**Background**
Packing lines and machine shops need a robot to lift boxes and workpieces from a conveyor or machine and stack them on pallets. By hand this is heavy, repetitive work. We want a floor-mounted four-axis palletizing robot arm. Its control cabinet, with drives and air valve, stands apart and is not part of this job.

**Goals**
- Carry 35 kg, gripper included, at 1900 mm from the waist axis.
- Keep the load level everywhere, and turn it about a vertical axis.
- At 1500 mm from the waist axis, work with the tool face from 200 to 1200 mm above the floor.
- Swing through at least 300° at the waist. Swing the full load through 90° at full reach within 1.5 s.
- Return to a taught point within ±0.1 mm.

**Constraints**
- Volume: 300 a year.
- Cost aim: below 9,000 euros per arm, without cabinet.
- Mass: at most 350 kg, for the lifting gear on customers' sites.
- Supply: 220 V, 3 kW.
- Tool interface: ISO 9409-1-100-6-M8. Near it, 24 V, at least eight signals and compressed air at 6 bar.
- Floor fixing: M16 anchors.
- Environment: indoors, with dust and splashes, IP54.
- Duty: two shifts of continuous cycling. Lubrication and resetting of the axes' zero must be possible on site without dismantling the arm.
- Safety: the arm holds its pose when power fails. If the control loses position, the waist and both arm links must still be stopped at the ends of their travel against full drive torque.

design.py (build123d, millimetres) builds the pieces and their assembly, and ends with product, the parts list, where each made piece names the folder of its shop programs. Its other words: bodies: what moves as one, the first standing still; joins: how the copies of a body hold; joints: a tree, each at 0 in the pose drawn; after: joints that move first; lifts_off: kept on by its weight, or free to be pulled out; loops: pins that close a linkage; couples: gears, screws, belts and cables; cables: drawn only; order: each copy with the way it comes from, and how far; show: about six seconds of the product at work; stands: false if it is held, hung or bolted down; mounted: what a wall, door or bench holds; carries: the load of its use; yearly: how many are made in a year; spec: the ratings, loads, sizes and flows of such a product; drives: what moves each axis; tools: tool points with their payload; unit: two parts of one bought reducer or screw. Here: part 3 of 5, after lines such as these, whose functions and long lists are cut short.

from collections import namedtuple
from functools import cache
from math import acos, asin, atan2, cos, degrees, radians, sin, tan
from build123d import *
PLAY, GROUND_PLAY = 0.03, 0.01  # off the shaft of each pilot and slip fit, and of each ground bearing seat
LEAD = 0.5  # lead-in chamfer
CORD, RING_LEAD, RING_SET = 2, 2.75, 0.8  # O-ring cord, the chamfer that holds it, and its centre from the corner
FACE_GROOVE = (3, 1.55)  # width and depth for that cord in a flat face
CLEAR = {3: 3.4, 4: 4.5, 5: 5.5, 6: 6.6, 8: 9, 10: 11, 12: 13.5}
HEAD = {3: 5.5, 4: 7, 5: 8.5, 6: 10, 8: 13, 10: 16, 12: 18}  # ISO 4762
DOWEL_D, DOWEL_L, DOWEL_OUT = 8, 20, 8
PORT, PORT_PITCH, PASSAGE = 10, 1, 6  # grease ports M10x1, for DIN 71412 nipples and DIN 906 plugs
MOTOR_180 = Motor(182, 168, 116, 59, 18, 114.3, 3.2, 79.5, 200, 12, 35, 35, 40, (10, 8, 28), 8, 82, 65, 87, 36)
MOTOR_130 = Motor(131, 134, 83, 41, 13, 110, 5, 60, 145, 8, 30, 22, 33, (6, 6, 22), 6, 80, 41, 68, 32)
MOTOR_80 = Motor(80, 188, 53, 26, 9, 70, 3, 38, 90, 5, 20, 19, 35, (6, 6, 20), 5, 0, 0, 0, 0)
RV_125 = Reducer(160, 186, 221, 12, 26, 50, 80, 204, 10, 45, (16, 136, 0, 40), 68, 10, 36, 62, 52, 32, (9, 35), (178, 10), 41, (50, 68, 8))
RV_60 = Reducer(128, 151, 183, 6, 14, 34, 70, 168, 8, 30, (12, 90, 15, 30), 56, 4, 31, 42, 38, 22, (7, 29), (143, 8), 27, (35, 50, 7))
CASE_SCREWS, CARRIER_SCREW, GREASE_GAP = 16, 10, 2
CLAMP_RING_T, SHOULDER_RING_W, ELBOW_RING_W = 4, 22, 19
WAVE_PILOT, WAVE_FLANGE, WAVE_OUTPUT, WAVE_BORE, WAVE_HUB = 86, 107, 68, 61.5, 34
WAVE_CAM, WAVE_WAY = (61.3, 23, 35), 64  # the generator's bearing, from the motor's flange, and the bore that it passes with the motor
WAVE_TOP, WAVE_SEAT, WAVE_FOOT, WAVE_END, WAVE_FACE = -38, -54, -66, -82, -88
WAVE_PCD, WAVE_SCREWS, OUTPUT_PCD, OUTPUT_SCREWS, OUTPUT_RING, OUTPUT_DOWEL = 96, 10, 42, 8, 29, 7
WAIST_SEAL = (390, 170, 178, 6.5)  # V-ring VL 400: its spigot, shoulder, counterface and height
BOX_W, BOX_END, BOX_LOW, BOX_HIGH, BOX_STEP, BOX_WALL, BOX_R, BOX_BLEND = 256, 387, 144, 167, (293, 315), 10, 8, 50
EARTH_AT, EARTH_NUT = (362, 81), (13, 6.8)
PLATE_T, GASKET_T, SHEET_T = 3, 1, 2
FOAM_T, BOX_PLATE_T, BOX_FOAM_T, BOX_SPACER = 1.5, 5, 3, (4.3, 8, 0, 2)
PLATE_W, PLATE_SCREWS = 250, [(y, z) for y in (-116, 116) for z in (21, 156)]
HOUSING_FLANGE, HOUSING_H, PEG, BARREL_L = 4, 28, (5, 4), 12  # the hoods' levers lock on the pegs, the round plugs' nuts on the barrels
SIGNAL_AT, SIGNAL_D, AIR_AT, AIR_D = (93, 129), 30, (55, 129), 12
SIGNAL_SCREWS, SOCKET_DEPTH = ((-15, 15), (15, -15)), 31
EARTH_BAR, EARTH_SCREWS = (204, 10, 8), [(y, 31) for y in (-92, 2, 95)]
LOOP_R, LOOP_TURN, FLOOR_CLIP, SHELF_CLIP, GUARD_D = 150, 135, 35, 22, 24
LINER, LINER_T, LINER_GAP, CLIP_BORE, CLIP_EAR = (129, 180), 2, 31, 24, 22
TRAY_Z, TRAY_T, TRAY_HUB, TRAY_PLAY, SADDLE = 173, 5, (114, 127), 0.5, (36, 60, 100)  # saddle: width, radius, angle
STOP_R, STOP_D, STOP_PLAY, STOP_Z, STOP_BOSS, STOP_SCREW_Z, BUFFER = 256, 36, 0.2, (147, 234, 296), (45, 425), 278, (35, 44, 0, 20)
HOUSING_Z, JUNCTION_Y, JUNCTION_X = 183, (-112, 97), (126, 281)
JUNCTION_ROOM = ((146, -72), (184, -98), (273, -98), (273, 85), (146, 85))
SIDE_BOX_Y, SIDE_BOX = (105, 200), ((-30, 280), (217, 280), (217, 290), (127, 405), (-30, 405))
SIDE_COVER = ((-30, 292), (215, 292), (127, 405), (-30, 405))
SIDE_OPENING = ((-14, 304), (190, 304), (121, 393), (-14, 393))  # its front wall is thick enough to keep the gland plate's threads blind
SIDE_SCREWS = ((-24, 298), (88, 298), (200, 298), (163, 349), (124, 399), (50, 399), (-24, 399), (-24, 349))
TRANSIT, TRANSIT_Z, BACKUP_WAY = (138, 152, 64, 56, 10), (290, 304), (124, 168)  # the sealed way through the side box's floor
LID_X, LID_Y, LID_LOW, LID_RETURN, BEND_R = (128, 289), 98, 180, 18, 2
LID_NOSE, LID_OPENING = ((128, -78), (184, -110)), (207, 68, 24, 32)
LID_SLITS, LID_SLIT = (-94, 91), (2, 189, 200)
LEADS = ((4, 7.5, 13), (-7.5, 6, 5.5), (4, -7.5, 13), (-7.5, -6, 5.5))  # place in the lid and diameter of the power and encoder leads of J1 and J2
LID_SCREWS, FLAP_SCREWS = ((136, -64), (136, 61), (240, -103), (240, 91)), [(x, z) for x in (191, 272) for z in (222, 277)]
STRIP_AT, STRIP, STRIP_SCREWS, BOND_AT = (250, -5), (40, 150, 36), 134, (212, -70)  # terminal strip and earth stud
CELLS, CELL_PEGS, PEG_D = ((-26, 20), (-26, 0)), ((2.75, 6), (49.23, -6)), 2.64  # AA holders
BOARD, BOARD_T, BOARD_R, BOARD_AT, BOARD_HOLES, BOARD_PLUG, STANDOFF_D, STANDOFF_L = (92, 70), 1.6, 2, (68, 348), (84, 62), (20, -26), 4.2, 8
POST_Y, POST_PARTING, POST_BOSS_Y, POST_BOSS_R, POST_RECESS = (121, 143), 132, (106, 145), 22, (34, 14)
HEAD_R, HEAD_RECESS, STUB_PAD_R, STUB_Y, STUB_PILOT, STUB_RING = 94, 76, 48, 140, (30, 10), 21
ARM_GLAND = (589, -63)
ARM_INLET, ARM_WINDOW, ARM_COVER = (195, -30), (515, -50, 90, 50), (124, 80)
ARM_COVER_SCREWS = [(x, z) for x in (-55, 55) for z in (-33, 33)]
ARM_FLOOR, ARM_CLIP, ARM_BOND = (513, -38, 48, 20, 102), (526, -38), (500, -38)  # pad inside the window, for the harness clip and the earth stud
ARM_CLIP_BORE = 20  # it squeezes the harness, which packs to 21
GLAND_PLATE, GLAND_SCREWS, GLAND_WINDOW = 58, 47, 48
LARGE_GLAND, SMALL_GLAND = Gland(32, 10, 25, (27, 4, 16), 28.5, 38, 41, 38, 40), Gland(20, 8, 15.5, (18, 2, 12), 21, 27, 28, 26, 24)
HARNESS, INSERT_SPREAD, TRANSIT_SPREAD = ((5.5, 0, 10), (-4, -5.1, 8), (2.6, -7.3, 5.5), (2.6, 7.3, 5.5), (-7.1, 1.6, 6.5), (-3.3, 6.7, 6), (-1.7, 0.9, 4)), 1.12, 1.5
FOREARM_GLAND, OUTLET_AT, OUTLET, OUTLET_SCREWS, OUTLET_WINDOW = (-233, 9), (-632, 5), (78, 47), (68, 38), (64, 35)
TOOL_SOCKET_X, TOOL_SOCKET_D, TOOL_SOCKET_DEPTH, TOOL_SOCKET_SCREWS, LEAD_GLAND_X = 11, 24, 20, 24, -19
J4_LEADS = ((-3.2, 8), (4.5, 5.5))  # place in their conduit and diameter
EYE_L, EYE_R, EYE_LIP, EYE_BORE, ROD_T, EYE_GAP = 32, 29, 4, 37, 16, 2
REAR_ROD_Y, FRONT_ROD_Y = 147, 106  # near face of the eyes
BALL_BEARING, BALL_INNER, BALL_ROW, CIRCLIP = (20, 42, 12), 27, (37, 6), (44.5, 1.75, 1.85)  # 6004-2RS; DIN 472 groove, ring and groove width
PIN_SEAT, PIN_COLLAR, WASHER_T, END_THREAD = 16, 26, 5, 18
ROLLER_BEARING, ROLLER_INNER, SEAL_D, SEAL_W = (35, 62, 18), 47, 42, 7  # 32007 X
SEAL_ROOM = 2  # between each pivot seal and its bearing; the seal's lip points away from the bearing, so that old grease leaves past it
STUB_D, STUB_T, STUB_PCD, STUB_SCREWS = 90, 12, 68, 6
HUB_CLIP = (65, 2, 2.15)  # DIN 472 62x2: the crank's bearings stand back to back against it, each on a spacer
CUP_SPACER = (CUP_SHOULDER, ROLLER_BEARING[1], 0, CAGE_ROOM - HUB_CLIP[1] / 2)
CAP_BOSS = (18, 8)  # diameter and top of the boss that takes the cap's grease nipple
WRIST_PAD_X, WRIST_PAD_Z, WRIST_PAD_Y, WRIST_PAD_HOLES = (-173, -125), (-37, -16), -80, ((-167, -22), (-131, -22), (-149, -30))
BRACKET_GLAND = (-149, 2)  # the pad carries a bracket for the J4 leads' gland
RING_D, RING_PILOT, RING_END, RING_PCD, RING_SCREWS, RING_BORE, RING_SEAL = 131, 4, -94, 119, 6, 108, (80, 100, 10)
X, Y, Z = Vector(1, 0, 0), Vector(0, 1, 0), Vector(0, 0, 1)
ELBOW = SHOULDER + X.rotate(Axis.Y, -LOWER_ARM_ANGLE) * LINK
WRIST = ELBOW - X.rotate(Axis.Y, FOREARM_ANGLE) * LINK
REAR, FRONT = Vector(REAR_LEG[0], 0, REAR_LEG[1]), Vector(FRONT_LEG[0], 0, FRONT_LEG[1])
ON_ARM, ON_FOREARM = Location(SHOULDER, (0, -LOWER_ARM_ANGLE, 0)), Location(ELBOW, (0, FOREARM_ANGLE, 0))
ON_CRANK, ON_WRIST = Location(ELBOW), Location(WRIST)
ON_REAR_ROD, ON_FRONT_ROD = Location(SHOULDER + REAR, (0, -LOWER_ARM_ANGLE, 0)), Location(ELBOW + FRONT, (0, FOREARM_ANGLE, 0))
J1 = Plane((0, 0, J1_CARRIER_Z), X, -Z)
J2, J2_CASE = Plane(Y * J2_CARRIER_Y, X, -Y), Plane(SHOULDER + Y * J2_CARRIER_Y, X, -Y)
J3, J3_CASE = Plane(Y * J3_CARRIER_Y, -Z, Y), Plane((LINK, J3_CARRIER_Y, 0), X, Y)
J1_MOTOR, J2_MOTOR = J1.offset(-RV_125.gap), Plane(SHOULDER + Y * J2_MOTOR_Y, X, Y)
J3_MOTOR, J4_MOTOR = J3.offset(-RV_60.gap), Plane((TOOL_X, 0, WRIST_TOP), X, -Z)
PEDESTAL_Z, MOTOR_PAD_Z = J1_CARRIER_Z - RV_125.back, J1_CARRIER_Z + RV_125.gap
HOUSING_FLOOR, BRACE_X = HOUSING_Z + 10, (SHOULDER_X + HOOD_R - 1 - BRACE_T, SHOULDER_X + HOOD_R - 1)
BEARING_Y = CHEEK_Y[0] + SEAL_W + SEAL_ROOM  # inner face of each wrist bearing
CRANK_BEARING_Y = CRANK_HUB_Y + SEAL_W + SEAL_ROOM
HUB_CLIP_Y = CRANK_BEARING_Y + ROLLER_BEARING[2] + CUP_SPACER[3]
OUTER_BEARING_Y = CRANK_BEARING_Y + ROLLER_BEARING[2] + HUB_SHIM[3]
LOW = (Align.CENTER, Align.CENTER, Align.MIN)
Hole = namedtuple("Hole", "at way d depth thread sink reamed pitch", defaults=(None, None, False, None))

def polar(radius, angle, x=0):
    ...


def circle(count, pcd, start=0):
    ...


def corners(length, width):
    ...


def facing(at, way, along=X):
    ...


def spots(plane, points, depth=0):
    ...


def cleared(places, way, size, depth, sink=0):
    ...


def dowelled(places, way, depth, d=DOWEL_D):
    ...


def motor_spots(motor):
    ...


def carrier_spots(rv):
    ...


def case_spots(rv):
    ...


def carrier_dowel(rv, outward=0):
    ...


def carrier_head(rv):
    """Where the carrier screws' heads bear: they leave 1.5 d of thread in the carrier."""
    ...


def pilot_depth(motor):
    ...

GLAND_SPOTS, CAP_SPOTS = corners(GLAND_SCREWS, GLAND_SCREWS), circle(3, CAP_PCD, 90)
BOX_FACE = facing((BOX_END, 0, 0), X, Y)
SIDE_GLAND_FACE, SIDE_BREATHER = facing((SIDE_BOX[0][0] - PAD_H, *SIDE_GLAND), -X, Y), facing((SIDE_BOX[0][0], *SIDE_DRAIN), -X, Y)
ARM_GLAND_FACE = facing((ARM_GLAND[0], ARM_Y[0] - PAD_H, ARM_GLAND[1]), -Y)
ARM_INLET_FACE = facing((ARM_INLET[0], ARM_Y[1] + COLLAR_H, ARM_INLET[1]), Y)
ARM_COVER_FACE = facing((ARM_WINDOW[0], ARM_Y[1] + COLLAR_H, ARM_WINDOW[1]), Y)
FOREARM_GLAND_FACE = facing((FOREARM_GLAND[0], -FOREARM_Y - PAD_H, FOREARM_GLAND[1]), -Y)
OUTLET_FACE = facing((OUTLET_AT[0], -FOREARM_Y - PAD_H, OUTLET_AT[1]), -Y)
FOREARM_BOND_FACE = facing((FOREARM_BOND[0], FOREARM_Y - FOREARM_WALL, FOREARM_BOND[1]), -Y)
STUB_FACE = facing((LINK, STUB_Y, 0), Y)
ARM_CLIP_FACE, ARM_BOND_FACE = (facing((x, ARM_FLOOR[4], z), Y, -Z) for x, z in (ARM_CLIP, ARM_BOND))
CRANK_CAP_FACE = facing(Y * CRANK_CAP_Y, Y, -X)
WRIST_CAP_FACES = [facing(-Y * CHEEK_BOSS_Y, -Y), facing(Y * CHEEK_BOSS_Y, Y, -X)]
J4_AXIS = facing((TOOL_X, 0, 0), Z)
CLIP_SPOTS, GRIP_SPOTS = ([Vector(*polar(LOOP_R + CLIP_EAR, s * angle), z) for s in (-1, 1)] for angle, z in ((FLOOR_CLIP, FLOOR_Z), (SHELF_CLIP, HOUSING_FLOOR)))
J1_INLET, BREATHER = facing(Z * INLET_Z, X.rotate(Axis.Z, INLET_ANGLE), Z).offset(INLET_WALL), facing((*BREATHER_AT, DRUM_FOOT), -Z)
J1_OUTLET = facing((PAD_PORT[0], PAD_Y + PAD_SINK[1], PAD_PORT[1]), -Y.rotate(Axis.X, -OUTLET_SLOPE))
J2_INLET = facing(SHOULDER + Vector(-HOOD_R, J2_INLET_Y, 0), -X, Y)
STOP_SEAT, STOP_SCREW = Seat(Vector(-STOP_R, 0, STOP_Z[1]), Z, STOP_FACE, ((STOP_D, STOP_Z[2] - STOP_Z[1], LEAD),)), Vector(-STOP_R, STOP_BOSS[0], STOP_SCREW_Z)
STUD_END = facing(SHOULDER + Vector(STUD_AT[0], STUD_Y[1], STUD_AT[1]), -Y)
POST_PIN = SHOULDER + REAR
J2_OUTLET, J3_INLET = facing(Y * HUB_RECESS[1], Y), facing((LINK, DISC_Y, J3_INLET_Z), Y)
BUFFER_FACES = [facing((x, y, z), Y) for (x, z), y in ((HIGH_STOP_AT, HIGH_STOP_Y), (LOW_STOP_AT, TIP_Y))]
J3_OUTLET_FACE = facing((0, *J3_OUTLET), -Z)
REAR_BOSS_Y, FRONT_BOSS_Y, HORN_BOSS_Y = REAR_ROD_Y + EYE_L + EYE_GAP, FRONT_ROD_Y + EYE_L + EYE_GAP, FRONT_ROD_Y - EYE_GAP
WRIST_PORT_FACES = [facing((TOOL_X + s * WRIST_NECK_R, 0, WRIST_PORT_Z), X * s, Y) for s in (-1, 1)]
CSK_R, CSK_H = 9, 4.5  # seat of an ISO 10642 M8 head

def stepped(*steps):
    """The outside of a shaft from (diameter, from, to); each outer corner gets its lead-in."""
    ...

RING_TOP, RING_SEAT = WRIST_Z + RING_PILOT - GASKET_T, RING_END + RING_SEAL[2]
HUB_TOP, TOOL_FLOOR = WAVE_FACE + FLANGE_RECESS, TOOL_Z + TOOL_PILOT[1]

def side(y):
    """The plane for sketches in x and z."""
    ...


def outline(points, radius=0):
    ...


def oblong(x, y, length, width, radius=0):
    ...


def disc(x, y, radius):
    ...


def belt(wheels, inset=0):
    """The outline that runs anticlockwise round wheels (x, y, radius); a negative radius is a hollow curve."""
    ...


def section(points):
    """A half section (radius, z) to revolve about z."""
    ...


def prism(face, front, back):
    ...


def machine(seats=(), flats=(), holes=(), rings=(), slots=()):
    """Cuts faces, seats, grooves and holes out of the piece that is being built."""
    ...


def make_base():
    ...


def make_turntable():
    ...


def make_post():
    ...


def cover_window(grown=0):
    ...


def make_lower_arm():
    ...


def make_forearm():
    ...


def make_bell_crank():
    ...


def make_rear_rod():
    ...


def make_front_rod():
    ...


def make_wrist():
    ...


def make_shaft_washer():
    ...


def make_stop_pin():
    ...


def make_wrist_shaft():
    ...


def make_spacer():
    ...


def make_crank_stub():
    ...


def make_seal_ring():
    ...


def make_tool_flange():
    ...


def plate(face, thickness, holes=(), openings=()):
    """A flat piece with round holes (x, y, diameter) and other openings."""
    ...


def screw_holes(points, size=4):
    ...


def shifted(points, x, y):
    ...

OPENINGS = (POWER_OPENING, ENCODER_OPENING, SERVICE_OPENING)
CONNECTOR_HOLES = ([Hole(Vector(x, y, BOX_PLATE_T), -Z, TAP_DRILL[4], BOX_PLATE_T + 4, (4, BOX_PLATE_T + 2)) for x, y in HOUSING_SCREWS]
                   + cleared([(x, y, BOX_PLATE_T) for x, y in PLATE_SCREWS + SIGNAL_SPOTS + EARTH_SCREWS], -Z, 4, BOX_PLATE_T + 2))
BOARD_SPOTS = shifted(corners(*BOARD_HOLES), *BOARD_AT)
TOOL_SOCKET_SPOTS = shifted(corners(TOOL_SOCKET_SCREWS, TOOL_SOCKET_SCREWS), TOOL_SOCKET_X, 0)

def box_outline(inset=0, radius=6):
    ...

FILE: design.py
def connector_blank():
    return plate(box_outline(), BOX_PLATE_T, [(*SIGNAL_AT, SIGNAL_D), (*AIR_AT, AIR_D)], [oblong(*o[:4], 1.5) for o in OPENINGS])


def make_connector_plate():
    with BuildPart() as part:
        add(connector_blank())
        machine(holes=CONNECTOR_HOLES)
    return part.part


def clamp_ring(rv, width):
    pcd = rv.bolts[1]
    return plate(disc(0, 0, (pcd + width) / 2), CLAMP_RING_T, [(0, 0, pcd - width), *screw_holes(carrier_spots(rv), CARRIER_SCREW)])


def make_shoulder_clamp_ring():
    return clamp_ring(RV_125, SHOULDER_RING_W)


def make_elbow_clamp_ring():
    return clamp_ring(RV_60, ELBOW_RING_W)


def make_loop_liner():
    gap = outline([(0, 0), polar(2 * LINER[1], -LINER_GAP), polar(2 * LINER[1], LINER_GAP)])
    return plate(disc(0, 0, LINER[1]), LINER_T, [(0, 0, 2 * LINER[0]), *screw_holes([(at.X, at.Y) for at in CLIP_SPOTS], 6)], [gap])


SADDLE_ROOTS = [facing(Vector(polar(LOOP_R, hand * LOOP_TURN)), Z, Y.rotate(Axis.Z, hand * LOOP_TURN) * hand) for hand in (-1, 1)]  # x runs onto the saddle


def tray_blank(tongue=0):
    """The tray; each saddle is bent from a tongue."""
    with BuildSketch() as sketch:
        Circle(LINER[1])
        add(outline([(0, 0), polar(3 * LINER[1], LOOP_TURN - 2), polar(3 * LINER[1], 2 - LOOP_TURN)]), mode=Mode.SUBTRACT)
        Circle(TRAY_HUB[1] - 1)
        add([root * oblong((tongue - 10) / 2, 0, tongue + 10, SADDLE[0]) for root in SADDLE_ROOTS])
    return plate(sketch.face(), TRAY_T, [(0, 0, 2 * TRAY_HUB[0] + 2 * TRAY_PLAY)])


def make_loop_tray():
    width, radius, angle = SADDLE
    with BuildPart() as part:
        add(tray_blank())
        for root in SADDLE_ROOTS:
            revolve(root * (Plane.YZ * oblong(0, TRAY_T / 2, width, TRAY_T)), Axis(root.origin + Z * (TRAY_T - radius), root.y_dir), angle)
    return part.part


def make_box_gasket():
    return plate(box_outline(), BOX_FOAM_T, [(y, z, BOX_SPACER[1]) for y, z in PLATE_SCREWS], [box_outline(BOX_WALL, 20)])


def make_side_cover():
    return plate(outline(SIDE_COVER, 5), SHEET_T, screw_holes(SIDE_SCREWS) + [(x, z, STANDOFF_D) for x, z in BOARD_SPOTS])


def make_side_gasket():
    return plate(outline(SIDE_COVER, 5), FOAM_T, screw_holes(SIDE_SCREWS), [outline(SIDE_OPENING, 8)])


def make_lid_gasket():
    near, far = JUNCTION_Y[0] + 2, JUNCTION_Y[1]
    return plate(outline([*LID_NOSE, (JUNCTION_X[1], near), (JUNCTION_X[1], far), (LID_X[0], far)], 2), FOAM_T, screw_holes(LID_SCREWS), [outline(JUNCTION_ROOM, 6)])


def make_ring_gasket():
    return plate(disc(0, 0, RING_D / 2 - 0.3), GASKET_T, [(0, 0, RING_BORE), *screw_holes(circle(RING_SCREWS, RING_PCD))])


def make_gland_plate():
    return plate(oblong(0, 0, GLAND_PLATE, GLAND_PLATE, 4), PLATE_T, [(0, 0, LARGE_GLAND.thread + 0.5), *screw_holes(GLAND_SPOTS)])


def make_gland_gasket():
    return plate(oblong(0, 0, GLAND_PLATE, GLAND_PLATE, 4), GASKET_T, [(0, 0, GLAND_WINDOW), *screw_holes(GLAND_SPOTS)])


def make_arm_cover():
    return plate(oblong(0, 0, *ARM_COVER, 8), PLATE_T, screw_holes(ARM_COVER_SCREWS))


def make_arm_gasket():
    return plate(oblong(0, 0, *ARM_COVER, 8), FOAM_T, screw_holes(ARM_COVER_SCREWS), [cover_window()])


def make_outlet_plate():
    holes = [(TOOL_SOCKET_X, 0, TOOL_SOCKET_D), (LEAD_GLAND_X, 0, SMALL_GLAND.thread + 0.5), *screw_holes(corners(*OUTLET_SCREWS)), *screw_holes(TOOL_SOCKET_SPOTS, 3)]
    return plate(oblong(0, 0, *OUTLET, 3), SHEET_T, holes)


def make_outlet_gasket():
    return plate(oblong(0, 0, *OUTLET, 3), FOAM_T, screw_holes(corners(*OUTLET_SCREWS)), [oblong(0, 0, *OUTLET_WINDOW, 8)])


def make_lead_bracket():
    (left, right), low, r = WRIST_PAD_X, WRIST_PAD_Z[0], 3
    wheels = [(left + r, low + r, r), (right - r, low + r, r), (right - r, WRIST_PAD_Z[1], r), (*BRACKET_GLAND, 17), (left + r, WRIST_PAD_Z[1], r)]
    return plate(belt(wheels), PLATE_T, [(*BRACKET_GLAND, SMALL_GLAND.thread + 0.5), *screw_holes(WRIST_PAD_HOLES, 5)])


BEND_OUT = BEND_R + SHEET_T
LID_Z, FLAP_Y = MOTOR_PAD_Z + GASKET_T, JUNCTION_Y[0] - SHEET_T
LID_TOP = LID_Z + SHEET_T


def make_junction_cover():
    """A lid with a flap down its near side, and a rear wall that turns in under the housing."""
    front, rear = LID_X
    near, low = FLAP_Y + BEND_OUT, LID_LOW + SHEET_T
    with BuildPart() as part:
        extrude(Pos(Z * LID_Z) * outline([*LID_NOSE, (rear - BEND_OUT, near), (rear - BEND_OUT, LID_Y), (front, LID_Y)]), SHEET_T)
        with BuildSketch(side(LID_Y)) as wall:
            Polygon((rear - LID_RETURN, LID_LOW), (rear, LID_LOW), (rear, LID_TOP), (rear - BEND_OUT - 1, LID_TOP), (rear - BEND_OUT - 1, LID_Z),
                    (rear - SHEET_T, LID_Z), (rear - SHEET_T, low), (rear - LID_RETURN, low), align=None)
            fillet(wall.vertices().group_by(Axis.X)[-1], BEND_OUT)
            fillet([v for v in wall.vertices() if abs(v.X - rear + SHEET_T) < 0.01], BEND_R)
        extrude(amount=LID_Y - near)
        with BuildSketch(Plane.YZ.offset(LID_NOSE[1][0])) as flap:
            Polygon((FLAP_Y, low), (JUNCTION_Y[0], low), (JUNCTION_Y[0], LID_Z), (near + 1, LID_Z), (near + 1, LID_TOP), (FLAP_Y, LID_TOP), align=None)
            fillet(flap.vertices().sort_by_distance((FLAP_Y, LID_TOP, 0))[0], BEND_OUT)
            fillet(flap.vertices().sort_by_distance((JUNCTION_Y[0], LID_Z, 0))[0], BEND_R)
        extrude(amount=rear - BEND_OUT - LID_NOSE[1][0])
        extrude(Pos(Z * LID_Z) * oblong(*LID_OPENING, 4), SHEET_T, mode=Mode.SUBTRACT)
        width, bottom, top = LID_SLIT
        with Locations(*[(rear, y, bottom) for y in LID_SLITS]):
            Box(2 * SHEET_T + 2, width, top - bottom, align=LOW, mode=Mode.SUBTRACT)
        machine(holes=cleared([(x, y, LID_TOP) for x, y in LID_SCREWS], -Z, 4, 3) + cleared([(x, FLAP_Y, z) for x, z in FLAP_SCREWS], Y, 4, 3))
    return part.part


def make_battery_board():
    return plate(oblong(0, 0, *BOARD, BOARD_R), BOARD_T, [(x, y, 3.2) for x, y in corners(*BOARD_HOLES)] + [(x, y, PEG_D) for cell in CELLS for x, y in shifted(CELL_PEGS, *cell)])


# ---------------------------------------------------------------- standard parts
PLUG_L = 8


def revolved(points):
    with BuildPart() as part:
        revolve(section(points), Axis.Z)
    return part.part


def tube(bore, outside, low, high):
    return revolved([(bore / 2, low), (outside / 2, low), (outside / 2, high), (bore / 2, high)])


def rod_along(d, start, way, length):
    return Solid.make_cylinder(d / 2, length, Plane(Vector(start), z_dir=way))


def screw(size, length, head, socket_top, socket_depth):
    with BuildPart() as part:
        revolve(section([(0, -length), (size / 2 - 0.4, -length), (size / 2, 0.4 - length), *head, (0, socket_top)]), Axis.Z)
        with BuildSketch(Plane.XY.offset(socket_top)):
            RegularPolygon(0.33 * size, 6, major_radius=False)
        extrude(amount=-socket_depth, mode=Mode.SUBTRACT)
    return part.part


@cache
def make_cap_screw(size, length):
    r = HEAD[size] / 2
    return screw(size, length, [(size / 2, 0), (r, 0), (r, 0.9 * size), (r - 0.1 * size, size)], size, 0.55 * size)


@cache
def make_button_screw(size, length):
    r, high = 0.95 * size, 0.55 * size
    return screw(size, length, [(size / 2, 0), (r, 0), (r, 0.2 * high), (0.75 * r, 0.7 * high), (0.45 * r, high)], high, 0.6 * high)


@cache
def make_countersunk_screw():
    return screw(8, 20, [(4, 4 - CSK_R + 0.04), (CSK_R - 0.04, 0)], 0, 3)


@cache
def make_drain_plug():
    return screw(PORT, PLUG_L, [(PORT / 2, 0)], 0, 4)


@cache
def make_grease_nipple():
    with BuildPart() as part:
        revolve(section([(0, -6), (PORT / 2, -6), (PORT / 2, 0), (2.4, 0), (2.4, 8), (3.25, 10), (2, 12.5), (0, 12.5)]), Axis.Z)
        with BuildSketch():
            RegularPolygon(5.5, 6, major_radius=False)
        extrude(amount=4)
    return part.part


@cache
def make_dowel():
    return revolved([(0, 0), *stepped((DOWEL_D, 0, DOWEL_L)), (0, DOWEL_L)])


@cache
def make_o_ring(bore):
    """As sold; its groove squeezes it by a fifth."""
    with BuildPart() as part:
        Torus((bore + CORD) / 2, CORD / 2)
    return part.part


@cache
def make_lip_seal(bore, outside, width):
    """Its closed side lies on z = 0."""
    r, big = bore / 2, outside / 2
    return revolved([(r + 1, 0), (big, 0), (big, width), (big - 2, width), (big - 2, 2), (r + 2.5, 2), (r + 2.5, width - 1.5), (r - 0.04, width - 1.5), (r - 0.04, width - 3), (r + 1, 2)])


def make_waist_seal():
    """Its body is drawn as stretched onto the drum's spigot, by 8%; its lip presses on the skirt's counterface."""
    d, foot, face, height = WAIST_SEAL
    r = d / 2
    return revolved([(r, foot), (r + 3.5, foot), (r + 5, foot + 4), (r + 2.5, foot + 4.5), (r + height, face - 1), (r + height, face + 0.6), (r + height - 1.5, face + 0.6), (r, foot + 5.5)])


@cache
def make_ball_ring(outer):
    (bore, outside, width), (row_d, row_w) = BALL_BEARING, BALL_ROW
    r, gap = (outside if outer else bore) / 2, 0.05 * outer
    land, row, low = BALL_INNER / 2 + gap, row_d / 2 + gap, (width - row_w - gap) / 2
    return revolved([(r, 0), (r, width), (land, width), (land, width - low), (row, width - low), (row, low), (land, low), (land, 0)])


@cache
def make_roller_ring(outer):
    """The cone's large end lies on z = 0. Cone and cup fill the bearing's whole width."""
    bore, outside, width = ROLLER_BEARING
    r, gap = (outside if outer else bore) / 2, 0.05 * outer
    return revolved([(r, 0), (r, width), (ROLLER_INNER / 2 + gap, width), (ROLLER_INNER / 2 + 3 + gap, 0)])


@cache
def make_circlip(clip):
    groove, thickness, _ = clip
    with BuildPart() as part:
        add(tube(0.84 * groove, groove, 0, thickness))
        with Locations((groove / 2, 0, 0)):
            Box(14, 9, 6, mode=Mode.SUBTRACT)
    return part.part


@cache
def make_standoff():
    return revolved([(0, 0), (STANDOFF_D / 2, 0), (STANDOFF_D / 2, STANDOFF_L), (1.5, STANDOFF_L), (1.5, SHEET_T), (0, SHEET_T)])


@cache
def make_key(motor):
    width, height, length = motor.key
    with BuildPart() as part:
        with BuildSketch(Plane.YZ.offset(motor.shaft / 2 - 0.6 * height)):
            with Locations((0, motor.shaft_l - 3 - length / 2)):
                SlotOverall(length, width, rotation=90)
        extrude(amount=height)
    return part.part


# ---------------------------------------------------------------- motors: flange face on z = 0, shaft toward +z, sockets toward +x
SOCKET_BORE, SOCKET_L, END_HOLE = 24, 12, 18


def sockets(motor):
    """The mouths of the power and the encoder socket, as (x, z). The J4 motor's plugs are one with its case."""
    if not motor.encoder:
        return [(motor.frame / 2 + 12, -0.44 * motor.length), (motor.frame / 2 + 12, -0.87 * motor.length)]
    return [(motor.frame / 2 + 46, -motor.socket_z), (0.47 * motor.frame, -motor.length - motor.encoder_l + 22)]


def rotor_profile(motor, gap):
    r, core = (motor.shaft - PLAY) / 2 + gap, 0.27 * motor.frame + 10 * gap
    return [(0, 8 - motor.length - gap), (r, 8 - motor.length - gap), (r, -0.7 * motor.length - gap), (core, -0.7 * motor.length - gap),
            (core, gap - 24), (r, gap - 24), (r, motor.shaft_l), (0, motor.shaft_l)]


@cache
def make_motor_case(motor):
    half, back = motor.frame / 2, -motor.length
    with BuildPart() as part:
        with BuildSketch():
            Rectangle(motor.frame, motor.frame)
            Circle(motor.corner, mode=Mode.INTERSECT)
            with Locations(*motor_spots(motor)):
                Circle(CLEAR[motor.screw] / 2, mode=Mode.SUBTRACT)
        extrude(amount=-motor.flange)
        with BuildSketch(Plane.XY.offset(-motor.flange)):
            Rectangle(motor.frame, motor.frame)
            with GridLocations(2 * motor.notch + half, 2 * motor.notch + half, 2, 2):
                RectangleRounded(half, half, motor.screw, mode=Mode.SUBTRACT)
        extrude(amount=motor.flange - motor.length)
        Cylinder((motor.spigot - PLAY) / 2, motor.spigot_l, align=LOW)
        if motor.encoder:
            pitch, top = motor.frame / 26, back - motor.encoder_l
            with Locations(Z * (back - motor.flange) / 2), PolarLocations(half, 4), Locations(*[Y * s * (motor.notch - pitch * (k + 1)) for s in (1, -1) for k in range(4 if half > 70 else 3)]):
                Box(6, pitch / 2, motor.length - motor.flange - 14, mode=Mode.SUBTRACT)
            with BuildSketch(Plane.XY.offset(back)):
                RectangleRounded(motor.encoder, motor.encoder, 18)
            extrude(amount=5 - motor.encoder_l)
            with Locations(Z * (top + 20)), PolarLocations(motor.encoder / 2, 3, 90, 270), Locations(*[Y * s * k for s in (1, -1) for k in (10, 15, 20, 25)]):
                Box(6, 2.4, 30, mode=Mode.SUBTRACT)
            add(rod_along(motor.encoder - 4, Z * top, Z, 6))
            skirt, lugs = 0.4 * motor.encoder_l, circle(4, motor.encoder + 20, 45)
            add([rod_along(motor.encoder + 8, Z * back, -Z, skirt), *(rod_along(14, (x, y, back), -Z, skirt) for x, y in lugs), *(rod_along(7, (x, y, back), -Z, skirt + 4) for x, y in lugs)])
            add([rod_along(9, Vector(half - 9, motor.notch - 9, back).rotate(Axis.Z, 90 * k), -Z, 4) for k in range(4)])
            for (x, z), d, foot in zip(sockets(motor), (motor.socket_d, 30), (half - 4, motor.encoder / 2 - 4)):
                with Locations(((foot + x - 18) / 2, 0, z)):
                    Box(x - 18 - foot, d + 6, d + 6)
                add([rod_along(d, (x, 0, z), -X, 19), *(rod_along(5, (x - 16, u, z + v), -X, 3) for u, v in corners(d - 1, d - 1))])
                add(rod_along(SOCKET_BORE, (x, 0, z), -X, SOCKET_L + 2), mode=Mode.SUBTRACT)
        else:
            (x, power), (_, encoder) = sockets(motor)
            with Locations((half, 0, power)):
                Box(2 * (x - half), 34, 40)
            add(prism(outline([(half - 1, encoder + 20), (x, encoder + 20), (x, encoder - 4), (half + 5, back), (half - 1, back)]), -17, 17))
        revolve(section(rotor_profile(motor, 0.05)), Axis.Z, mode=Mode.SUBTRACT)
    return part.part


@cache
def make_motor_shaft(motor):
    with BuildPart() as part:
        revolve(section(rotor_profile(motor, 0)), Axis.Z)
        add([make_key(motor), rod_along(motor.end_screw, Z * motor.shaft_l, -Z, END_HOLE)], mode=Mode.SUBTRACT)
    return part.part


@cache
def make_motor_plug():
    return revolved([(0, -SOCKET_L), (SOCKET_BORE / 2, -SOCKET_L), (SOCKET_BORE / 2, 0), (14, 0), (14, 4), (8, 7), (0, 7)])


# The sleeve's and the pinion's diameter, and where the pinion starts and ends, from the motor's flange.
Gear = namedtuple("Gear", "sleeve pinion start end")


def gear_for(rv, motor_plane, carrier_plane):
    """An input gear whose pinion covers the reducer's spur gears, from whichever side the motor comes."""
    low, high = sorted(round(motor_plane.to_local_coords(carrier_plane.offset(z).origin).Z) for z in rv.spur)
    return Gear(rv.input_seal[0], rv.pinion, low - 1, high)

J1_GEAR, J2_GEAR, J3_GEAR = gear_for(RV_125, J1_MOTOR, J1), gear_for(RV_125, J2_MOTOR, J2_CASE), gear_for(RV_60, J3_MOTOR, J3)
J4_GEAR = Gear(WAVE_HUB, 30, MOTOR_80.shaft_l + 5, MOTOR_80.shaft_l + 6)


@cache
def make_input_gear(motor, gear):
    """The reducer's input gear, or the wave generator's hub, keyed on the motor's shaft. The sleeve's chamfer leads it into its seal."""
    start, (width, height, _) = pilot_depth(motor), motor.key
    with BuildPart() as part:
        revolve(section([(motor.shaft / 2 + LEAD, start), (gear.sleeve / 2, start), (gear.sleeve / 2, gear.start - 3), (gear.sleeve / 2 - 1, gear.start), (gear.pinion / 2, gear.start), (gear.pinion / 2, gear.end),
                         (CLEAR[motor.end_screw] / 2, gear.end), (CLEAR[motor.end_screw] / 2, motor.shaft_l), (motor.shaft / 2, motor.shaft_l), (motor.shaft / 2, start + LEAD)]), Axis.Z)
        with Locations((motor.shaft / 2, 0, start)):
            Box(0.8 * height + 0.4, width + PLAY, motor.shaft_l - start, align=LOW, mode=Mode.SUBTRACT)
    return part.part


def make_wave_generator():
    with BuildPart() as part:
        add(make_input_gear(MOTOR_80, J4_GEAR))
        revolve(section([(WAVE_HUB / 2 - 1, WAVE_CAM[1]), *stepped(WAVE_CAM), (WAVE_HUB / 2 - 1, WAVE_CAM[2])]), Axis.Z)
    return part.part


# ---------------------------------------------------------------- reducers
def face_groove(radius, z=0):
    return tube(2 * radius - FACE_GROOVE[0], 2 * radius + FACE_GROOVE[0], z, z + FACE_GROOVE[1])


def carrier_profile(rv, gap):
    """The carrier's outside, with its two rows of main bearing."""
    r, row = (rv.carrier - PLAY) / 2 + 5 * gap, rv.pilot / 2 - 6 + gap
    rows = [point for z in (rv.nose + rv.seal[1] + 4, rv.length - 14) for point in ((r, z - gap), (row, z - gap), (row, z + 10 + gap), (r, z + 10 + gap))]
    return [(0, 0), (r - LEAD, 0), (r, LEAD), *rows, (r, rv.length), (0, rv.length)]


def case_head(rv):
    """Where the case screws' heads bear."""
    return rv.back + 2 * rv.screw + (1 if rv.screw > 8 else 2) - rv.case_grip


@cache
def make_reducer_case(rv):
    with BuildPart() as part:
        revolve(section([(0, rv.nose), *stepped((rv.pilot, rv.nose, rv.front), (rv.flange, rv.front, rv.back), (rv.pilot - PLAY, rv.back, rv.length)), (0, rv.length)]), Axis.Z)
        revolve(section(carrier_profile(rv, 0.05)), Axis.Z, mode=Mode.SUBTRACT)
        add(rod_along(rv.seal[0], Z * rv.nose, Z, rv.seal[1]), mode=Mode.SUBTRACT)
        machine(holes=cleared(spots(Plane.XY, case_spots(rv), rv.front), Z, rv.screw, rv.back - rv.front + 1, case_head(rv) - rv.front))
    return part.part


def carrier_holes(rv):
    return [Hole(at, Z, CARRIER_SCREW, 2 * CARRIER_SCREW) for at in spots(Plane.XY, carrier_spots(rv))]


@cache
def make_reducer_carrier(rv):
    with BuildPart() as part:
        revolve(section(carrier_profile(rv, 0)), Axis.Z)
        add(rod_along(rv.centre, (0, 0, 0), Z, rv.length), mode=Mode.SUBTRACT)
        add(tube(rv.pinion + 1, rv.centre + 2, *rv.spur))  # the spur gears, as a ring round the pinion
        add(face_groove(rv.ring), mode=Mode.SUBTRACT)
        machine(holes=carrier_holes(rv) + dowelled(spots(Plane.XY, carrier_dowel(rv)), Z, DOWEL_L - DOWEL_OUT))
    return part.part


def wave_profile(gap):
    """Flexspline cup and output ring, with the crossed roller's race."""
    r, race, cup, foot = (WAVE_OUTPUT - PLAY) / 2 + 5 * gap, WAVE_OUTPUT / 2 + 4 + gap, WAVE_BORE / 2 + 1.5 + 5 * gap, WAVE_FOOT - 4 + gap
    return [(0, WAVE_FACE), (r - LEAD, WAVE_FACE), (r, WAVE_FACE + LEAD), (r, WAVE_END + 2 - gap), (race, WAVE_END + 2 - gap), (race, foot), (cup, foot), (cup, WAVE_TOP), (0, WAVE_TOP)]


def make_wave_case():
    with BuildPart() as part:
        revolve(section([(0, WAVE_END), *stepped((WAVE_PILOT - 2, WAVE_END, WAVE_FOOT), (WAVE_FLANGE, WAVE_FOOT, WAVE_SEAT), (WAVE_PILOT - PLAY, WAVE_SEAT, WAVE_TOP)), (0, WAVE_TOP)]), Axis.Z)
        revolve(section(wave_profile(0.05)), Axis.Z, mode=Mode.SUBTRACT)
        machine(holes=cleared(spots(Plane.XY, circle(WAVE_SCREWS, WAVE_PCD), WAVE_FOOT), Z, 5, WAVE_SEAT - WAVE_FOOT + 1))
    return part.part


OUTPUT_HOLES = [Hole(at, Z, 8, 14) for at in spots(Plane.XY, circle(OUTPUT_SCREWS, OUTPUT_PCD), WAVE_FACE)]


def make_wave_output():
    with BuildPart() as part:
        revolve(section(wave_profile(0)), Axis.Z)
        add([rod_along(WAVE_BORE, Z * WAVE_TOP, -Z, WAVE_TOP - WAVE_FOOT), face_groove(OUTPUT_RING, WAVE_FACE)], mode=Mode.SUBTRACT)
        machine(holes=OUTPUT_HOLES + dowelled([(OUTPUT_DOWEL, 0, WAVE_FACE)], Z, DOWEL_L - DOWEL_OUT))
    return part.part


# ---------------------------------------------------------------- electrical fittings
EAR_T, CLIP_T = 4, 1.5
HARNESS_WAYS, LEAD_WAYS = tuple((u * INSERT_SPREAD, v * INSERT_SPREAD, d) for u, v, d in HARNESS), tuple((u, 0, d) for u, d in J4_LEADS)


def hexagon(across, low, high):
    with BuildPart() as part:
        with BuildSketch(Plane.XY.offset(low)):
            RegularPolygon(across / 2, 6, major_radius=False)
        extrude(amount=high - low)
    return part.part


@cache
def make_gland(gland):
    (d, low, high), r, top = gland.insert, gland.body / 2, gland.length
    with BuildPart() as part:
        revolve(section([(0, -gland.tail), (gland.thread / 2, -gland.tail), (gland.thread / 2, 0), (r, 0), (r, top - 7), (r - 0.7, top - 3), (gland.conduit / 2 + 1.5, top), (0, top)]), Axis.Z)
        add([hexagon(gland.across, 0, 0.16 * top), hexagon(gland.across, 0.24 * top, 0.6 * top)])
        add([rod_along(bore, Z * top, -Z, top - floor) for bore, floor in ((gland.bore, -gland.tail), (d, low), (gland.conduit, high))], mode=Mode.SUBTRACT)
    return part.part


@cache
def make_insert(gland, ways):
    """It is drawn as squeezed onto its lines."""
    d, low, high = gland.insert
    with BuildPart() as part:
        add(Pos(Z * (low - high) / 2) * plate(disc(0, 0, d / 2), high - low, ways))
    return part.part


@cache
def make_lock_nut(thread, across, height=5):
    with BuildPart() as part:
        add(hexagon(across, 0, height))
        Cylinder(thread / 2, height, align=LOW, mode=Mode.SUBTRACT)
    return part.part


def socket_holes(points, size):
    return [Hole(Vector(x, y, 0), -Z, size, 7) for x, y in points]


def socket_flange(points, size, least):
    return oblong(0, 0, *(max(2 * max(abs(p[k]) for p in points) + 2 * size + 2, least[k]) for k in (0, 1)), 4)


def make_oblong_socket(opening):
    """A bulkhead housing with its insert; its flange lies on the plate's outer face, at z = 0."""
    (length, width), (peg_d, peg_l) = opening.collar, PEG
    with BuildPart() as part:
        add(plate(socket_flange(opening.screws, 4, opening.collar), HOUSING_FLANGE, screw_holes(opening.screws)))
        extrude(oblong(0, 0, length, width, 4), HOUSING_H)
        extrude(oblong(0, 0, opening.w - 1, opening.h - 1, 2), -BOX_PLATE_T - SOCKET_DEPTH)
        extrude(Pos(Z * HOUSING_H) * oblong(0, 0, opening.w, opening.h, 2), -12, mode=Mode.SUBTRACT)
        add([rod_along(peg_d, (x, y, HOUSING_H - 8), Y * y, peg_l + 1) for x, y in corners(0.4 * length, width - 2)])
    return part.part


def make_round_socket(d, points, size, depth, wall):
    """Its flange lies behind the plate, whose inner face is z = 0; its threaded barrel stands out."""
    with BuildPart() as part:
        extrude(socket_flange(points, size, (d + 4, d + 4)), -7)
        extrude(disc(0, 0, d / 2 + 1), -depth)
        add(tube(d - 5, d - 1, 0, wall + BARREL_L))
        machine(holes=socket_holes(points, size))
    return part.part


def make_air_union():
    return revolved([(3, -18), (AIR_D / 2, -18), (AIR_D / 2, 0), (8, 0), (8, 3), (3, 3)])


def make_earth_bar():
    with BuildPart() as part:
        extrude(oblong(0, EARTH_SCREWS[0][1], *EARTH_BAR[:2]), -EARTH_BAR[2])
        machine(holes=socket_holes(EARTH_SCREWS, 4))
    return part.part


def terminal_block(size, pitch):
    width, length, height = size
    with BuildPart() as part:
        add(plate(oblong(0, 0, width, length, 3), EAR_T, screw_holes([(0, -pitch / 2), (0, pitch / 2)])))
        Box(width, pitch - 14, height, align=LOW)
        with Locations(Z * height), GridLocations(width / 2, 8, 2, (pitch - 14) // 8):
            Cylinder(2, 6, mode=Mode.SUBTRACT)
    return part.part


@cache
def make_clip(bore):
    with BuildPart() as part:
        with BuildSketch(Plane.XZ):
            with Locations((CLIP_EAR, bore / 2 + CLIP_T)):
                Circle(bore / 2 + CLIP_T)
            with Locations((CLIP_EAR / 2 - 4, CLIP_T)):
                Rectangle(CLIP_EAR + 8, 2 * CLIP_T)
            with Locations((CLIP_EAR, bore / 2 + CLIP_T)):
                Circle(bore / 2, mode=Mode.SUBTRACT)
        extrude(amount=7, both=True)
        Cylinder(CLEAR[6] / 2, 10, mode=Mode.SUBTRACT)
    return part.part


def make_transit_grommet():
    (x, y, length, width, radius), (low, high) = TRANSIT, TRANSIT_Z
    with BuildPart() as part:
        extrude(Pos(Z * low) * oblong(*TRANSIT), high - low)
        extrude(Pos(Z * high) * oblong(x, y, length + 6, width + 6, radius + 3), 2)
        add([rod_along(d, Vector(x, y, low) + Vector(v, u) * TRANSIT_SPREAD, Z, 20) for u, v, d in HARNESS] + [rod_along(4, Vector(*BACKUP_WAY, low), Z, 20)], mode=Mode.SUBTRACT)
    return part.part


def make_lid_grommet():
    def frame(grown):
        return oblong(0, 0, LID_OPENING[2] + 2 * grown, LID_OPENING[3] + 2 * grown, 4 + grown)
    with BuildPart() as part:
        for grown, low, high in ((0.6, -1.5, 0), (0, 0, SHEET_T), (2, SHEET_T, SHEET_T + 1.5)):
            extrude(Pos(Z * low) * frame(grown), high - low)
        add([rod_along(d, (x, y, -2), Z, 10) for x, y, d in LEADS], mode=Mode.SUBTRACT)
    return part.part


# ---------------------------------------------------------------- places
FLIP = Rot(180, 0, 0)
LARGE, ELBOW_DRIVE = (Location(J1), ON_ARM * Location(J2)), ON_FOREARM * Location(J3)
LARGE_CASES, ELBOW_CASE = (Location(J1), Location(J2_CASE)), ON_ARM * Location(J3_CASE)
LARGE_MOTORS, ELBOW_MOTOR, TOOL_MOTOR = (Location(J1_MOTOR), Location(J2_MOTOR)), ON_FOREARM * Location(J3_MOTOR), ON_WRIST * Location(J4_MOTOR)
TOOL_AXIS = ON_WRIST * Location(J4_AXIS)
PLATE_IN = Location(BOX_FACE.offset(BOX_SPACER[3]))
# The base's earth stud passes through the roof: its lug lies inside, between washer and nut. The turntable's lies under a screw's head.
EARTH_FACES = [Pos(*EARTH_AT, BOX_HIGH), Pos(*BOND_AT, HOUSING_FLOOR), Pos(*EARTH_AT, BOX_HIGH - BOX_WALL) * FLIP]
SIDE_COVER_OUT = Location(side(SIDE_BOX_Y[1] + GASKET_T + SHEET_T))
GLANDS = [at * Pos(Z * GASKET_T) for at in (Location(SIDE_GLAND_FACE), ON_ARM * Location(ARM_INLET_FACE), ON_ARM * Location(ARM_GLAND_FACE), ON_FOREARM * Location(FOREARM_GLAND_FACE))]
OUTLET_IN, ARM_COVER_IN, BRACKET_IN = ON_FOREARM * Location(OUTLET_FACE.offset(GASKET_T)), ON_ARM * Location(ARM_COVER_FACE.offset(GASKET_T)), ON_WRIST * Location(side(WRIST_PAD_Y))
# The face that each gland's shoulder bears on; the small one at the outlet turns a flat of its nut to the outlet's window.
LARGE_GLANDS, SMALL_GLANDS = [at * Pos(Z * PLATE_T) for at in GLANDS], [OUTLET_IN * Pos(LEAD_GLAND_X, 0, SHEET_T) * Rot(0, 0, 30), BRACKET_IN * Pos(*BRACKET_GLAND, PLATE_T)]
BONDS, BUFFERS = [ON_FOREARM * Location(FOREARM_BOND_FACE), ON_ARM * Location(ARM_BOND_FACE)], [ON_FOREARM * Location(face) for face in BUFFER_FACES]
# Rod pins on post, crank's rear leg, crank's front leg and horn; each looks from its boss toward its rod.
PINS = [Location(facing(at + Y * y, way)) for at, y, way in ((POST_PIN, POST_BOSS_Y[1], Y), (ELBOW + REAR, REAR_BOSS_Y, -Y), (ELBOW + FRONT, FRONT_BOSS_Y, -Y), (WRIST + FRONT, HORN_BOSS_Y, Y))]
EYES = [Location(facing(at + Y * y, Y)) for at, y in ((POST_PIN, REAR_ROD_Y), (ELBOW + REAR, REAR_ROD_Y), (ELBOW + FRONT, FRONT_ROD_Y), (WRIST + FRONT, FRONT_ROD_Y))]
ROD_BEARINGS = [eye * Pos(Z * (EYE_LIP + k * BALL_BEARING[2])) for eye in EYES for k in (0, 1)]
# The wrist's near and far side, and the crank's hub; each looks outward from the inner face of its outer bearing.
PIVOTS = [Location(facing(WRIST + Y * s * BEARING_Y, Y * s)) for s in (-1, 1)] + [Location(facing(ELBOW + Y * OUTER_BEARING_Y, Y))]
PIVOT_BEARINGS = [*PIVOTS[:2], PIVOTS[2] * Pos(Z * ROLLER_BEARING[2]) * FLIP, Location(facing(ELBOW + Y * CRANK_BEARING_Y, Y))]
CAPS = [*(ON_WRIST * Location(face) for face in WRIST_CAP_FACES), ON_CRANK * Location(CRANK_CAP_FACE)]
# Each reducer's nipple, then its plug: the grease goes in at one end and comes out at the other.
PORTS = [*map(Location, (J1_INLET, J1_OUTLET, J2_INLET)), ON_ARM * Location(J2_OUTLET), ON_ARM * Location(J3_INLET), ON_FOREARM * Location(J3_OUTLET_FACE),
         *(ON_WRIST * Location(face) for face in WRIST_PORT_FACES)]
CLIPS = [*(Pos(at + Z * rise) * Rot(0, 0, 180 + degrees(atan2(at.Y, at.X))) for places, rise in ((CLIP_SPOTS, LINER_T), (GRIP_SPOTS, 0)) for at in places), ON_ARM * Location(ARM_CLIP_FACE)]
MOTORS = [(LARGE_MOTORS[0], MOTOR_180), (LARGE_MOTORS[1], MOTOR_180), (ELBOW_MOTOR, MOTOR_130), (TOOL_MOTOR, MOTOR_80)]
PLUGS = [at * Pos(x, 0, z) * Rot(0, 90, 0) for at, motor in MOTORS[:3] for x, z in sockets(motor)]


def over(place, points, z=0, turn=Location()):
    return [place * Pos(x, y, z) * turn for x, y in points]


# ---------------------------------------------------------------- cable ways: runs of [body, point, direction]
def via(body, place, at, way):
    start = (place * Pos(Vector(at))).position
    return [body, list(start), list(((place * Pos(Vector(at) + Vector(way))).position - start).normalized())]


def route(body, place, *points):
    return [via(body, place, at, way) for at, way in points]


def bent(radius, *points):
    """Start, middle and end of the bend at each corner of a run of straights."""
    for before, at, after in zip(*(map(Vector, points[k:]) for k in range(3))):
        a, b = (at - before).normalized(), (after - at).normalized()
        half = radians(a.get_angle(b)) / 2
        yield from ((at - a * radius * tan(half), a), (at + (b - a).normalized() * radius * (1 / cos(half) - 1), a + b), (at + b * radius * tan(half), b))


def beside(run, offset):
    """A line at a distance from a run; the offset is given at the run's start, and turns with its bends."""
    offset, before, line = Vector(offset), Vector(run[0][2]), []
    for body, at, way in run:
        if (axis := before.cross(Vector(way))).length > 1e-6:
            offset = offset.rotate(Axis((0, 0, 0), axis), before.get_angle(Vector(way)))
        line.append([body, list(Vector(at) + offset), way])
        before = Vector(way)
    return line


def in_world(place, *points):
    return [(place * Pos(Vector(at))).position for at in points]


def hose(first, last, radius, *points):
    """A free loop between two bodies, from one gland to the next."""
    run = [(points[0], points[1] - points[0]), *bent(radius, *points), (points[-1], points[-1] - points[-2])]
    return route(first, WORLD, *run[:len(run) // 2]) + route(last, WORLD, *run[len(run) // 2:])


def inserts(gland, places, run, across):
    """Each gland's insert, turned so that its holes meet the lines that lie beside a run."""
    for middle in (in_world(place, Z * sum(gland.insert[1:]) / 2)[0] for place in places):
        (_, at, way), (_, off, _) = min(zip(run, beside(run, across)), key=lambda pair: (Vector(pair[0][1]) - middle).length)
        yield Location(facing(middle, -Vector(way), Vector(off) - Vector(at)))


# The harness crosses shoulder, elbow and wrist in corrugated conduit. The loops are so long that none bends tighter than 3.5 diameters in any pose.
WORLD, CONDUIT_IN, CONDUIT_BEND, ARM_RUN_Y, ARM_RUN_Z = Location(), Z * LARGE_GLAND.insert[2], 105, ARM_FLOOR[4] + CLIP_T + ARM_CLIP_BORE / 2, ARM_CLIP[1] - CLIP_EAR
SHOULDER_HOSE = hose("turntable", "lower arm", CONDUIT_BEND, *in_world(LARGE_GLANDS[0], CONDUIT_IN, Z * 185), Vector(-235, 340, 490), *in_world(LARGE_GLANDS[1], Z * 195, CONDUIT_IN))
ELBOW_HOSE = hose("lower arm", "forearm", CONDUIT_BEND, *in_world(LARGE_GLANDS[2], CONDUIT_IN, Z * 325), *in_world(LARGE_GLANDS[3], Z * 200, CONDUIT_IN))
WRIST_HOSE = hose("forearm", "wrist", 90, *in_world(SMALL_GLANDS[0], Z * SMALL_GLAND.insert[2], Z * 155), *in_world(SMALL_GLANDS[1], Z * 120, Z * SMALL_GLAND.insert[2]))
UP_THE_ARM = [via("turntable", LARGE_GLANDS[0], -Z * LARGE_GLAND.tail, Z), *SHOULDER_HOSE,
              *route("lower arm", ON_ARM, *bent(42, ARM_INLET_FACE.origin, (ARM_INLET[0], 106, ARM_INLET[1]), (ARM_CLIP[0], 106, ARM_INLET[1])), ((420, ARM_RUN_Y, ARM_RUN_Z), X))]
IN_ARM_CLIP = route("lower arm", ON_ARM, *(((ARM_CLIP[0] + dx, ARM_RUN_Y, ARM_RUN_Z), X) for dx in (-8, 8)))
OVER_THE_ELBOW = [*route("lower arm", ON_ARM, *bent(34, (ARM_CLIP[0] + 8, ARM_RUN_Y, ARM_RUN_Z), (ARM_GLAND[0], ARM_RUN_Y + 6, ARM_GLAND[1]), ARM_GLAND_FACE.origin)),
                  *ELBOW_HOSE, via("forearm", LARGE_GLANDS[3], -Z * LARGE_GLAND.tail, -Z)]
ARM_RUN, LEADS_ACROSS = UP_THE_ARM + IN_ARM_CLIP + OVER_THE_ELBOW, Vector(0.8, 0, 0.6)
WRIST_RUN = [via("forearm", SMALL_GLANDS[0], -Z * SMALL_GLAND.tail, Z), *WRIST_HOSE, via("wrist", SMALL_GLANDS[1], -Z * SMALL_GLAND.tail, -Z)]

if __name__ == "__main__":
    assembly = Compound(children=[
        Location() * make_base(),  # Base-1
        Location() * make_turntable(),  # Turntable-1
        Location() * make_post(),  # Post-1
        ON_ARM * make_lower_arm(),  # Lower arm-1
        ON_FOREARM * make_forearm(),  # Forearm-1
        ON_CRANK * make_bell_crank(),  # Bell crank-1
        ON_REAR_ROD * make_rear_rod(),  # Rear rod-1
        ON_FRONT_ROD * make_front_rod(),  # Front rod-1
        ON_WRIST * make_wrist(),  # Wrist-1
        *[at * make_reducer_case(RV_125) for at in LARGE_CASES],  # Large reducer case
        *[at * make_reducer_carrier(RV_125) for at in LARGE],  # Large reducer carrier
        *[at * Pos(Z * RV_125.nose) * make_lip_seal(RV_125.carrier - PLAY, *RV_125.seal) for at in LARGE],  # Large reducer seal
        *[at * Pos(Z * (RV_125.back + RING_SET)) * make_o_ring(RV_125.pilot - 0.4) for at in LARGE],  # Large pilot O-ring
        *[at * Pos(Z * FACE_GROOVE[1] / 2) * make_o_ring(2 * RV_125.ring - CORD) for at in LARGE],  # Large face O-ring
        *[at * make_cap_screw(10, RV_125.case_grip) for case in LARGE_CASES for at in over(case, case_spots(RV_125), case_head(RV_125), FLIP)],  # Large case screw
        *[at * make_cap_screw(CARRIER_SCREW, RV_125.bolts[3]) for drive in LARGE for at in over(drive, carrier_spots(RV_125), carrier_head(RV_125), FLIP)],  # Large carrier screw
        LARGE[1] * Pos(Z * carrier_head(RV_125)) * make_shoulder_clamp_ring(),  # Shoulder clamp ring-1
        *[at * make_motor_case(MOTOR_180) for at in LARGE_MOTORS],  # Large motor
        *[at * make_motor_shaft(MOTOR_180) for at in LARGE_MOTORS],  # Large motor shaft
        *[at * make_key(MOTOR_180) for at in LARGE_MOTORS],  # Large key
        LARGE_MOTORS[0] * make_input_gear(MOTOR_180, J1_GEAR),  # Large input gear-1
        LARGE_MOTORS[0] * Pos(Z * J1_GEAR.end) * make_cap_screw(8, 45),  # Large gear screw-1
        LARGE_MOTORS[1] * make_input_gear(MOTOR_180, J2_GEAR),  # Shoulder input gear-1
        LARGE_MOTORS[1] * Pos(Z * J2_GEAR.end) * make_cap_screw(8, 70),  # Shoulder gear screw-1
        *[at * Pos(Z * pilot_depth(MOTOR_180)) * make_lip_seal(*RV_125.input_seal) for at in LARGE_MOTORS],  # Large input seal
        *[at * Pos(Z * FACE_GROOVE[1] / 2) * make_o_ring(2 * MOTOR_180.ring - CORD) for at in LARGE_MOTORS],  # Large motor O-ring
        *[at * make_cap_screw(12, MOTOR_180.grip) for motor in LARGE_MOTORS for at in over(motor, motor_spots(MOTOR_180), -MOTOR_180.flange, FLIP)],  # Large motor screw
        ELBOW_CASE * make_reducer_case(RV_60),  # Elbow reducer case-1
        ELBOW_DRIVE * make_reducer_carrier(RV_60),  # Elbow reducer carrier-1
        ELBOW_DRIVE * Pos(Z * RV_60.nose) * make_lip_seal(RV_60.carrier - PLAY, *RV_60.seal),  # Elbow reducer seal-1
        ELBOW_DRIVE * Pos(Z * (RV_60.back + RING_SET)) * make_o_ring(RV_60.pilot - 0.4),  # Elbow pilot O-ring-1
        ELBOW_DRIVE * Pos(Z * FACE_GROOVE[1] / 2) * make_o_ring(2 * RV_60.ring - CORD),  # Elbow face O-ring-1
        *[at * make_cap_screw(8, RV_60.case_grip) for at in over(ELBOW_CASE, case_spots(RV_60), case_head(RV_60), FLIP)],  # Elbow case screw
        *[at * make_cap_screw(CARRIER_SCREW, RV_60.bolts[3]) for at in over(ELBOW_DRIVE, carrier_spots(RV_60), carrier_head(RV_60), FLIP)],  # Elbow carrier screw
        ELBOW_DRIVE * Pos(Z * carrier_head(RV_60)) * make_elbow_clamp_ring(),  # Elbow clamp ring-1
        ELBOW_MOTOR * make_motor_case(MOTOR_130),  # Elbow motor-1
        ELBOW_MOTOR * make_motor_shaft(MOTOR_130),  # Elbow motor shaft-1
        ELBOW_MOTOR * make_key(MOTOR_130),  # Elbow key-1
        ELBOW_MOTOR * make_input_gear(MOTOR_130, J3_GEAR),  # Elbow input gear-1
        ELBOW_MOTOR * Pos(Z * J3_GEAR.end) * make_cap_screw(6, 40),  # Elbow gear screw-1
        ELBOW_MOTOR * Pos(Z * pilot_depth(MOTOR_130)) * make_lip_seal(*RV_60.input_seal),  # Elbow input seal-1
        ELBOW_MOTOR * Pos(Z * FACE_GROOVE[1] / 2) * make_o_ring(2 * MOTOR_130.ring - CORD),  # Elbow motor O-ring-1
        *[at * make_cap_screw(8, MOTOR_130.grip) for at in over(ELBOW_MOTOR, motor_spots(MOTOR_130), -MOTOR_130.flange, FLIP)],  # Elbow motor screw
        *[at * make_dowel() for drive, rv in zip((*LARGE, ELBOW_DRIVE), (RV_125, RV_125, RV_60)) for at in over(drive, carrier_dowel(rv), -DOWEL_OUT)],  # Carrier dowel
        *[at * make_grease_nipple() for at in (*PORTS[::2], *(cap * Pos(Z * CAP_BOSS[1]) for cap in CAPS))],  # Grease nipple
        *[at * make_drain_plug() for at in PORTS[1::2]],  # Drain plug
        *[Location(face) * make_drain_plug() for face in (BREATHER, SIDE_BREATHER)],  # Breather plug
        Location() * make_waist_seal(),  # Waist seal-1
        Pos(-STOP_R, 0) * make_stop_pin(),  # Stop pin-1
        *[at * Pos(Z * LEAD) * tube(*BUFFER) for at in (Pos(-STOP_R, 0, STOP_Z[0]), Location(STUD_END))],  # Stop buffer
        Location(facing(STOP_SCREW - Y * 4, Y)) * make_cap_screw(8, 35),  # Buffer screw-1
        TOOL_AXIS * make_wave_case(),  # Wave gear case-1
        TOOL_AXIS * make_wave_output(),  # Wave gear output-1
        *[at * make_cap_screw(5, 20) for at in over(TOOL_AXIS, circle(WAVE_SCREWS, WAVE_PCD), WAVE_FOOT, FLIP)],  # Wave gear screw
        TOOL_AXIS * Pos(Z * (WAVE_FACE + FACE_GROOVE[1] / 2)) * make_o_ring(2 * OUTPUT_RING - CORD),  # Flange O-ring-1
        TOOL_AXIS * Pos(Z * RING_TOP) * make_ring_gasket(),  # Ring gasket-1
        TOOL_AXIS * make_seal_ring(),  # Seal ring-1
        TOOL_AXIS * Pos(Z * RING_END) * make_lip_seal(*RING_SEAL),  # Flange seal-1
        *[at * make_cap_screw(4, 30) for at in over(TOOL_AXIS, circle(RING_SCREWS, RING_PCD), RING_END + 5, FLIP)],  # Ring screw
        TOOL_AXIS * Pos(OUTPUT_DOWEL, 0, WAVE_FACE - DOWEL_OUT) * make_dowel(),  # Flange dowel-1
        TOOL_AXIS * make_tool_flange(),  # Tool flange-1
        *[at * make_cap_screw(8, 25) for at in over(TOOL_AXIS, circle(OUTPUT_SCREWS, OUTPUT_PCD), TOOL_FLOOR + 9, FLIP)],  # Flange screw
        TOOL_MOTOR * make_motor_case(MOTOR_80),  # Wrist motor-1
        TOOL_MOTOR * make_motor_shaft(MOTOR_80),  # Wrist motor shaft-1
        TOOL_MOTOR * make_key(MOTOR_80),  # Wrist key-1
        TOOL_MOTOR * make_wave_generator(),  # Wave generator-1
        TOOL_MOTOR * Pos(Z * J4_GEAR.end) * make_cap_screw(5, 20),  # Wave generator screw-1
        TOOL_MOTOR * Pos(Z * FACE_GROOVE[1] / 2) * make_o_ring(2 * MOTOR_80.ring - CORD),  # Wrist motor O-ring-1
        *[at * make_cap_screw(5, MOTOR_80.grip) for at in over(TOOL_MOTOR, motor_spots(MOTOR_80), -MOTOR_80.flange, FLIP)],  # Wrist motor screw
        Location(facing(WRIST, Y)) * make_wrist_shaft(),  # Wrist shaft-1
        *[at * FLIP * make_spacer() for at in PIVOTS[:2]],  # Spacer
        ON_ARM * Location(STUB_FACE) * Pos(Z * -FACE_GROOVE[1] / 2) * make_o_ring(2 * STUB_RING - CORD),  # Stub O-ring-1
        ON_ARM * Location(STUB_FACE) * make_crank_stub(),  # Crank stub-1
        *[at * make_cap_screw(8, 16) for at in over(ON_ARM * Location(STUB_FACE), circle(STUB_SCREWS, STUB_PCD), STUB_T - 8)],  # Stub screw
        *[at * make_roller_ring(False) for at in PIVOT_BEARINGS],  # Pivot bearing cone
        *[at * make_roller_ring(True) for at in PIVOT_BEARINGS],  # Pivot bearing cup
        *[at * Pos(Z * -SEAL_ROOM) * FLIP * make_lip_seal(SEAL_D, ROLLER_BEARING[1], SEAL_W) for at in (*PIVOTS[:2], PIVOT_BEARINGS[3])],  # Pivot seal
        *[at * Pos(Z * ROLLER_BEARING[2]) * make_shaft_washer() for at in PIVOTS],  # Shaft washer

        *[at * Pos(Z * (ROLLER_BEARING[2] + WASHER_T)) * make_countersunk_screw() for at in PIVOTS],  # Shaft screw
        Location(facing(ELBOW + Y * HUB_CLIP_Y, Y)) * make_circlip(HUB_CLIP),  # Hub circlip-1
        *[Location(facing(ELBOW + Y * y, Y)) * tube(*CUP_SPACER) for y in (HUB_CLIP_Y - CUP_SPACER[3], HUB_CLIP_Y + HUB_CLIP[1])],  # Cup spacer
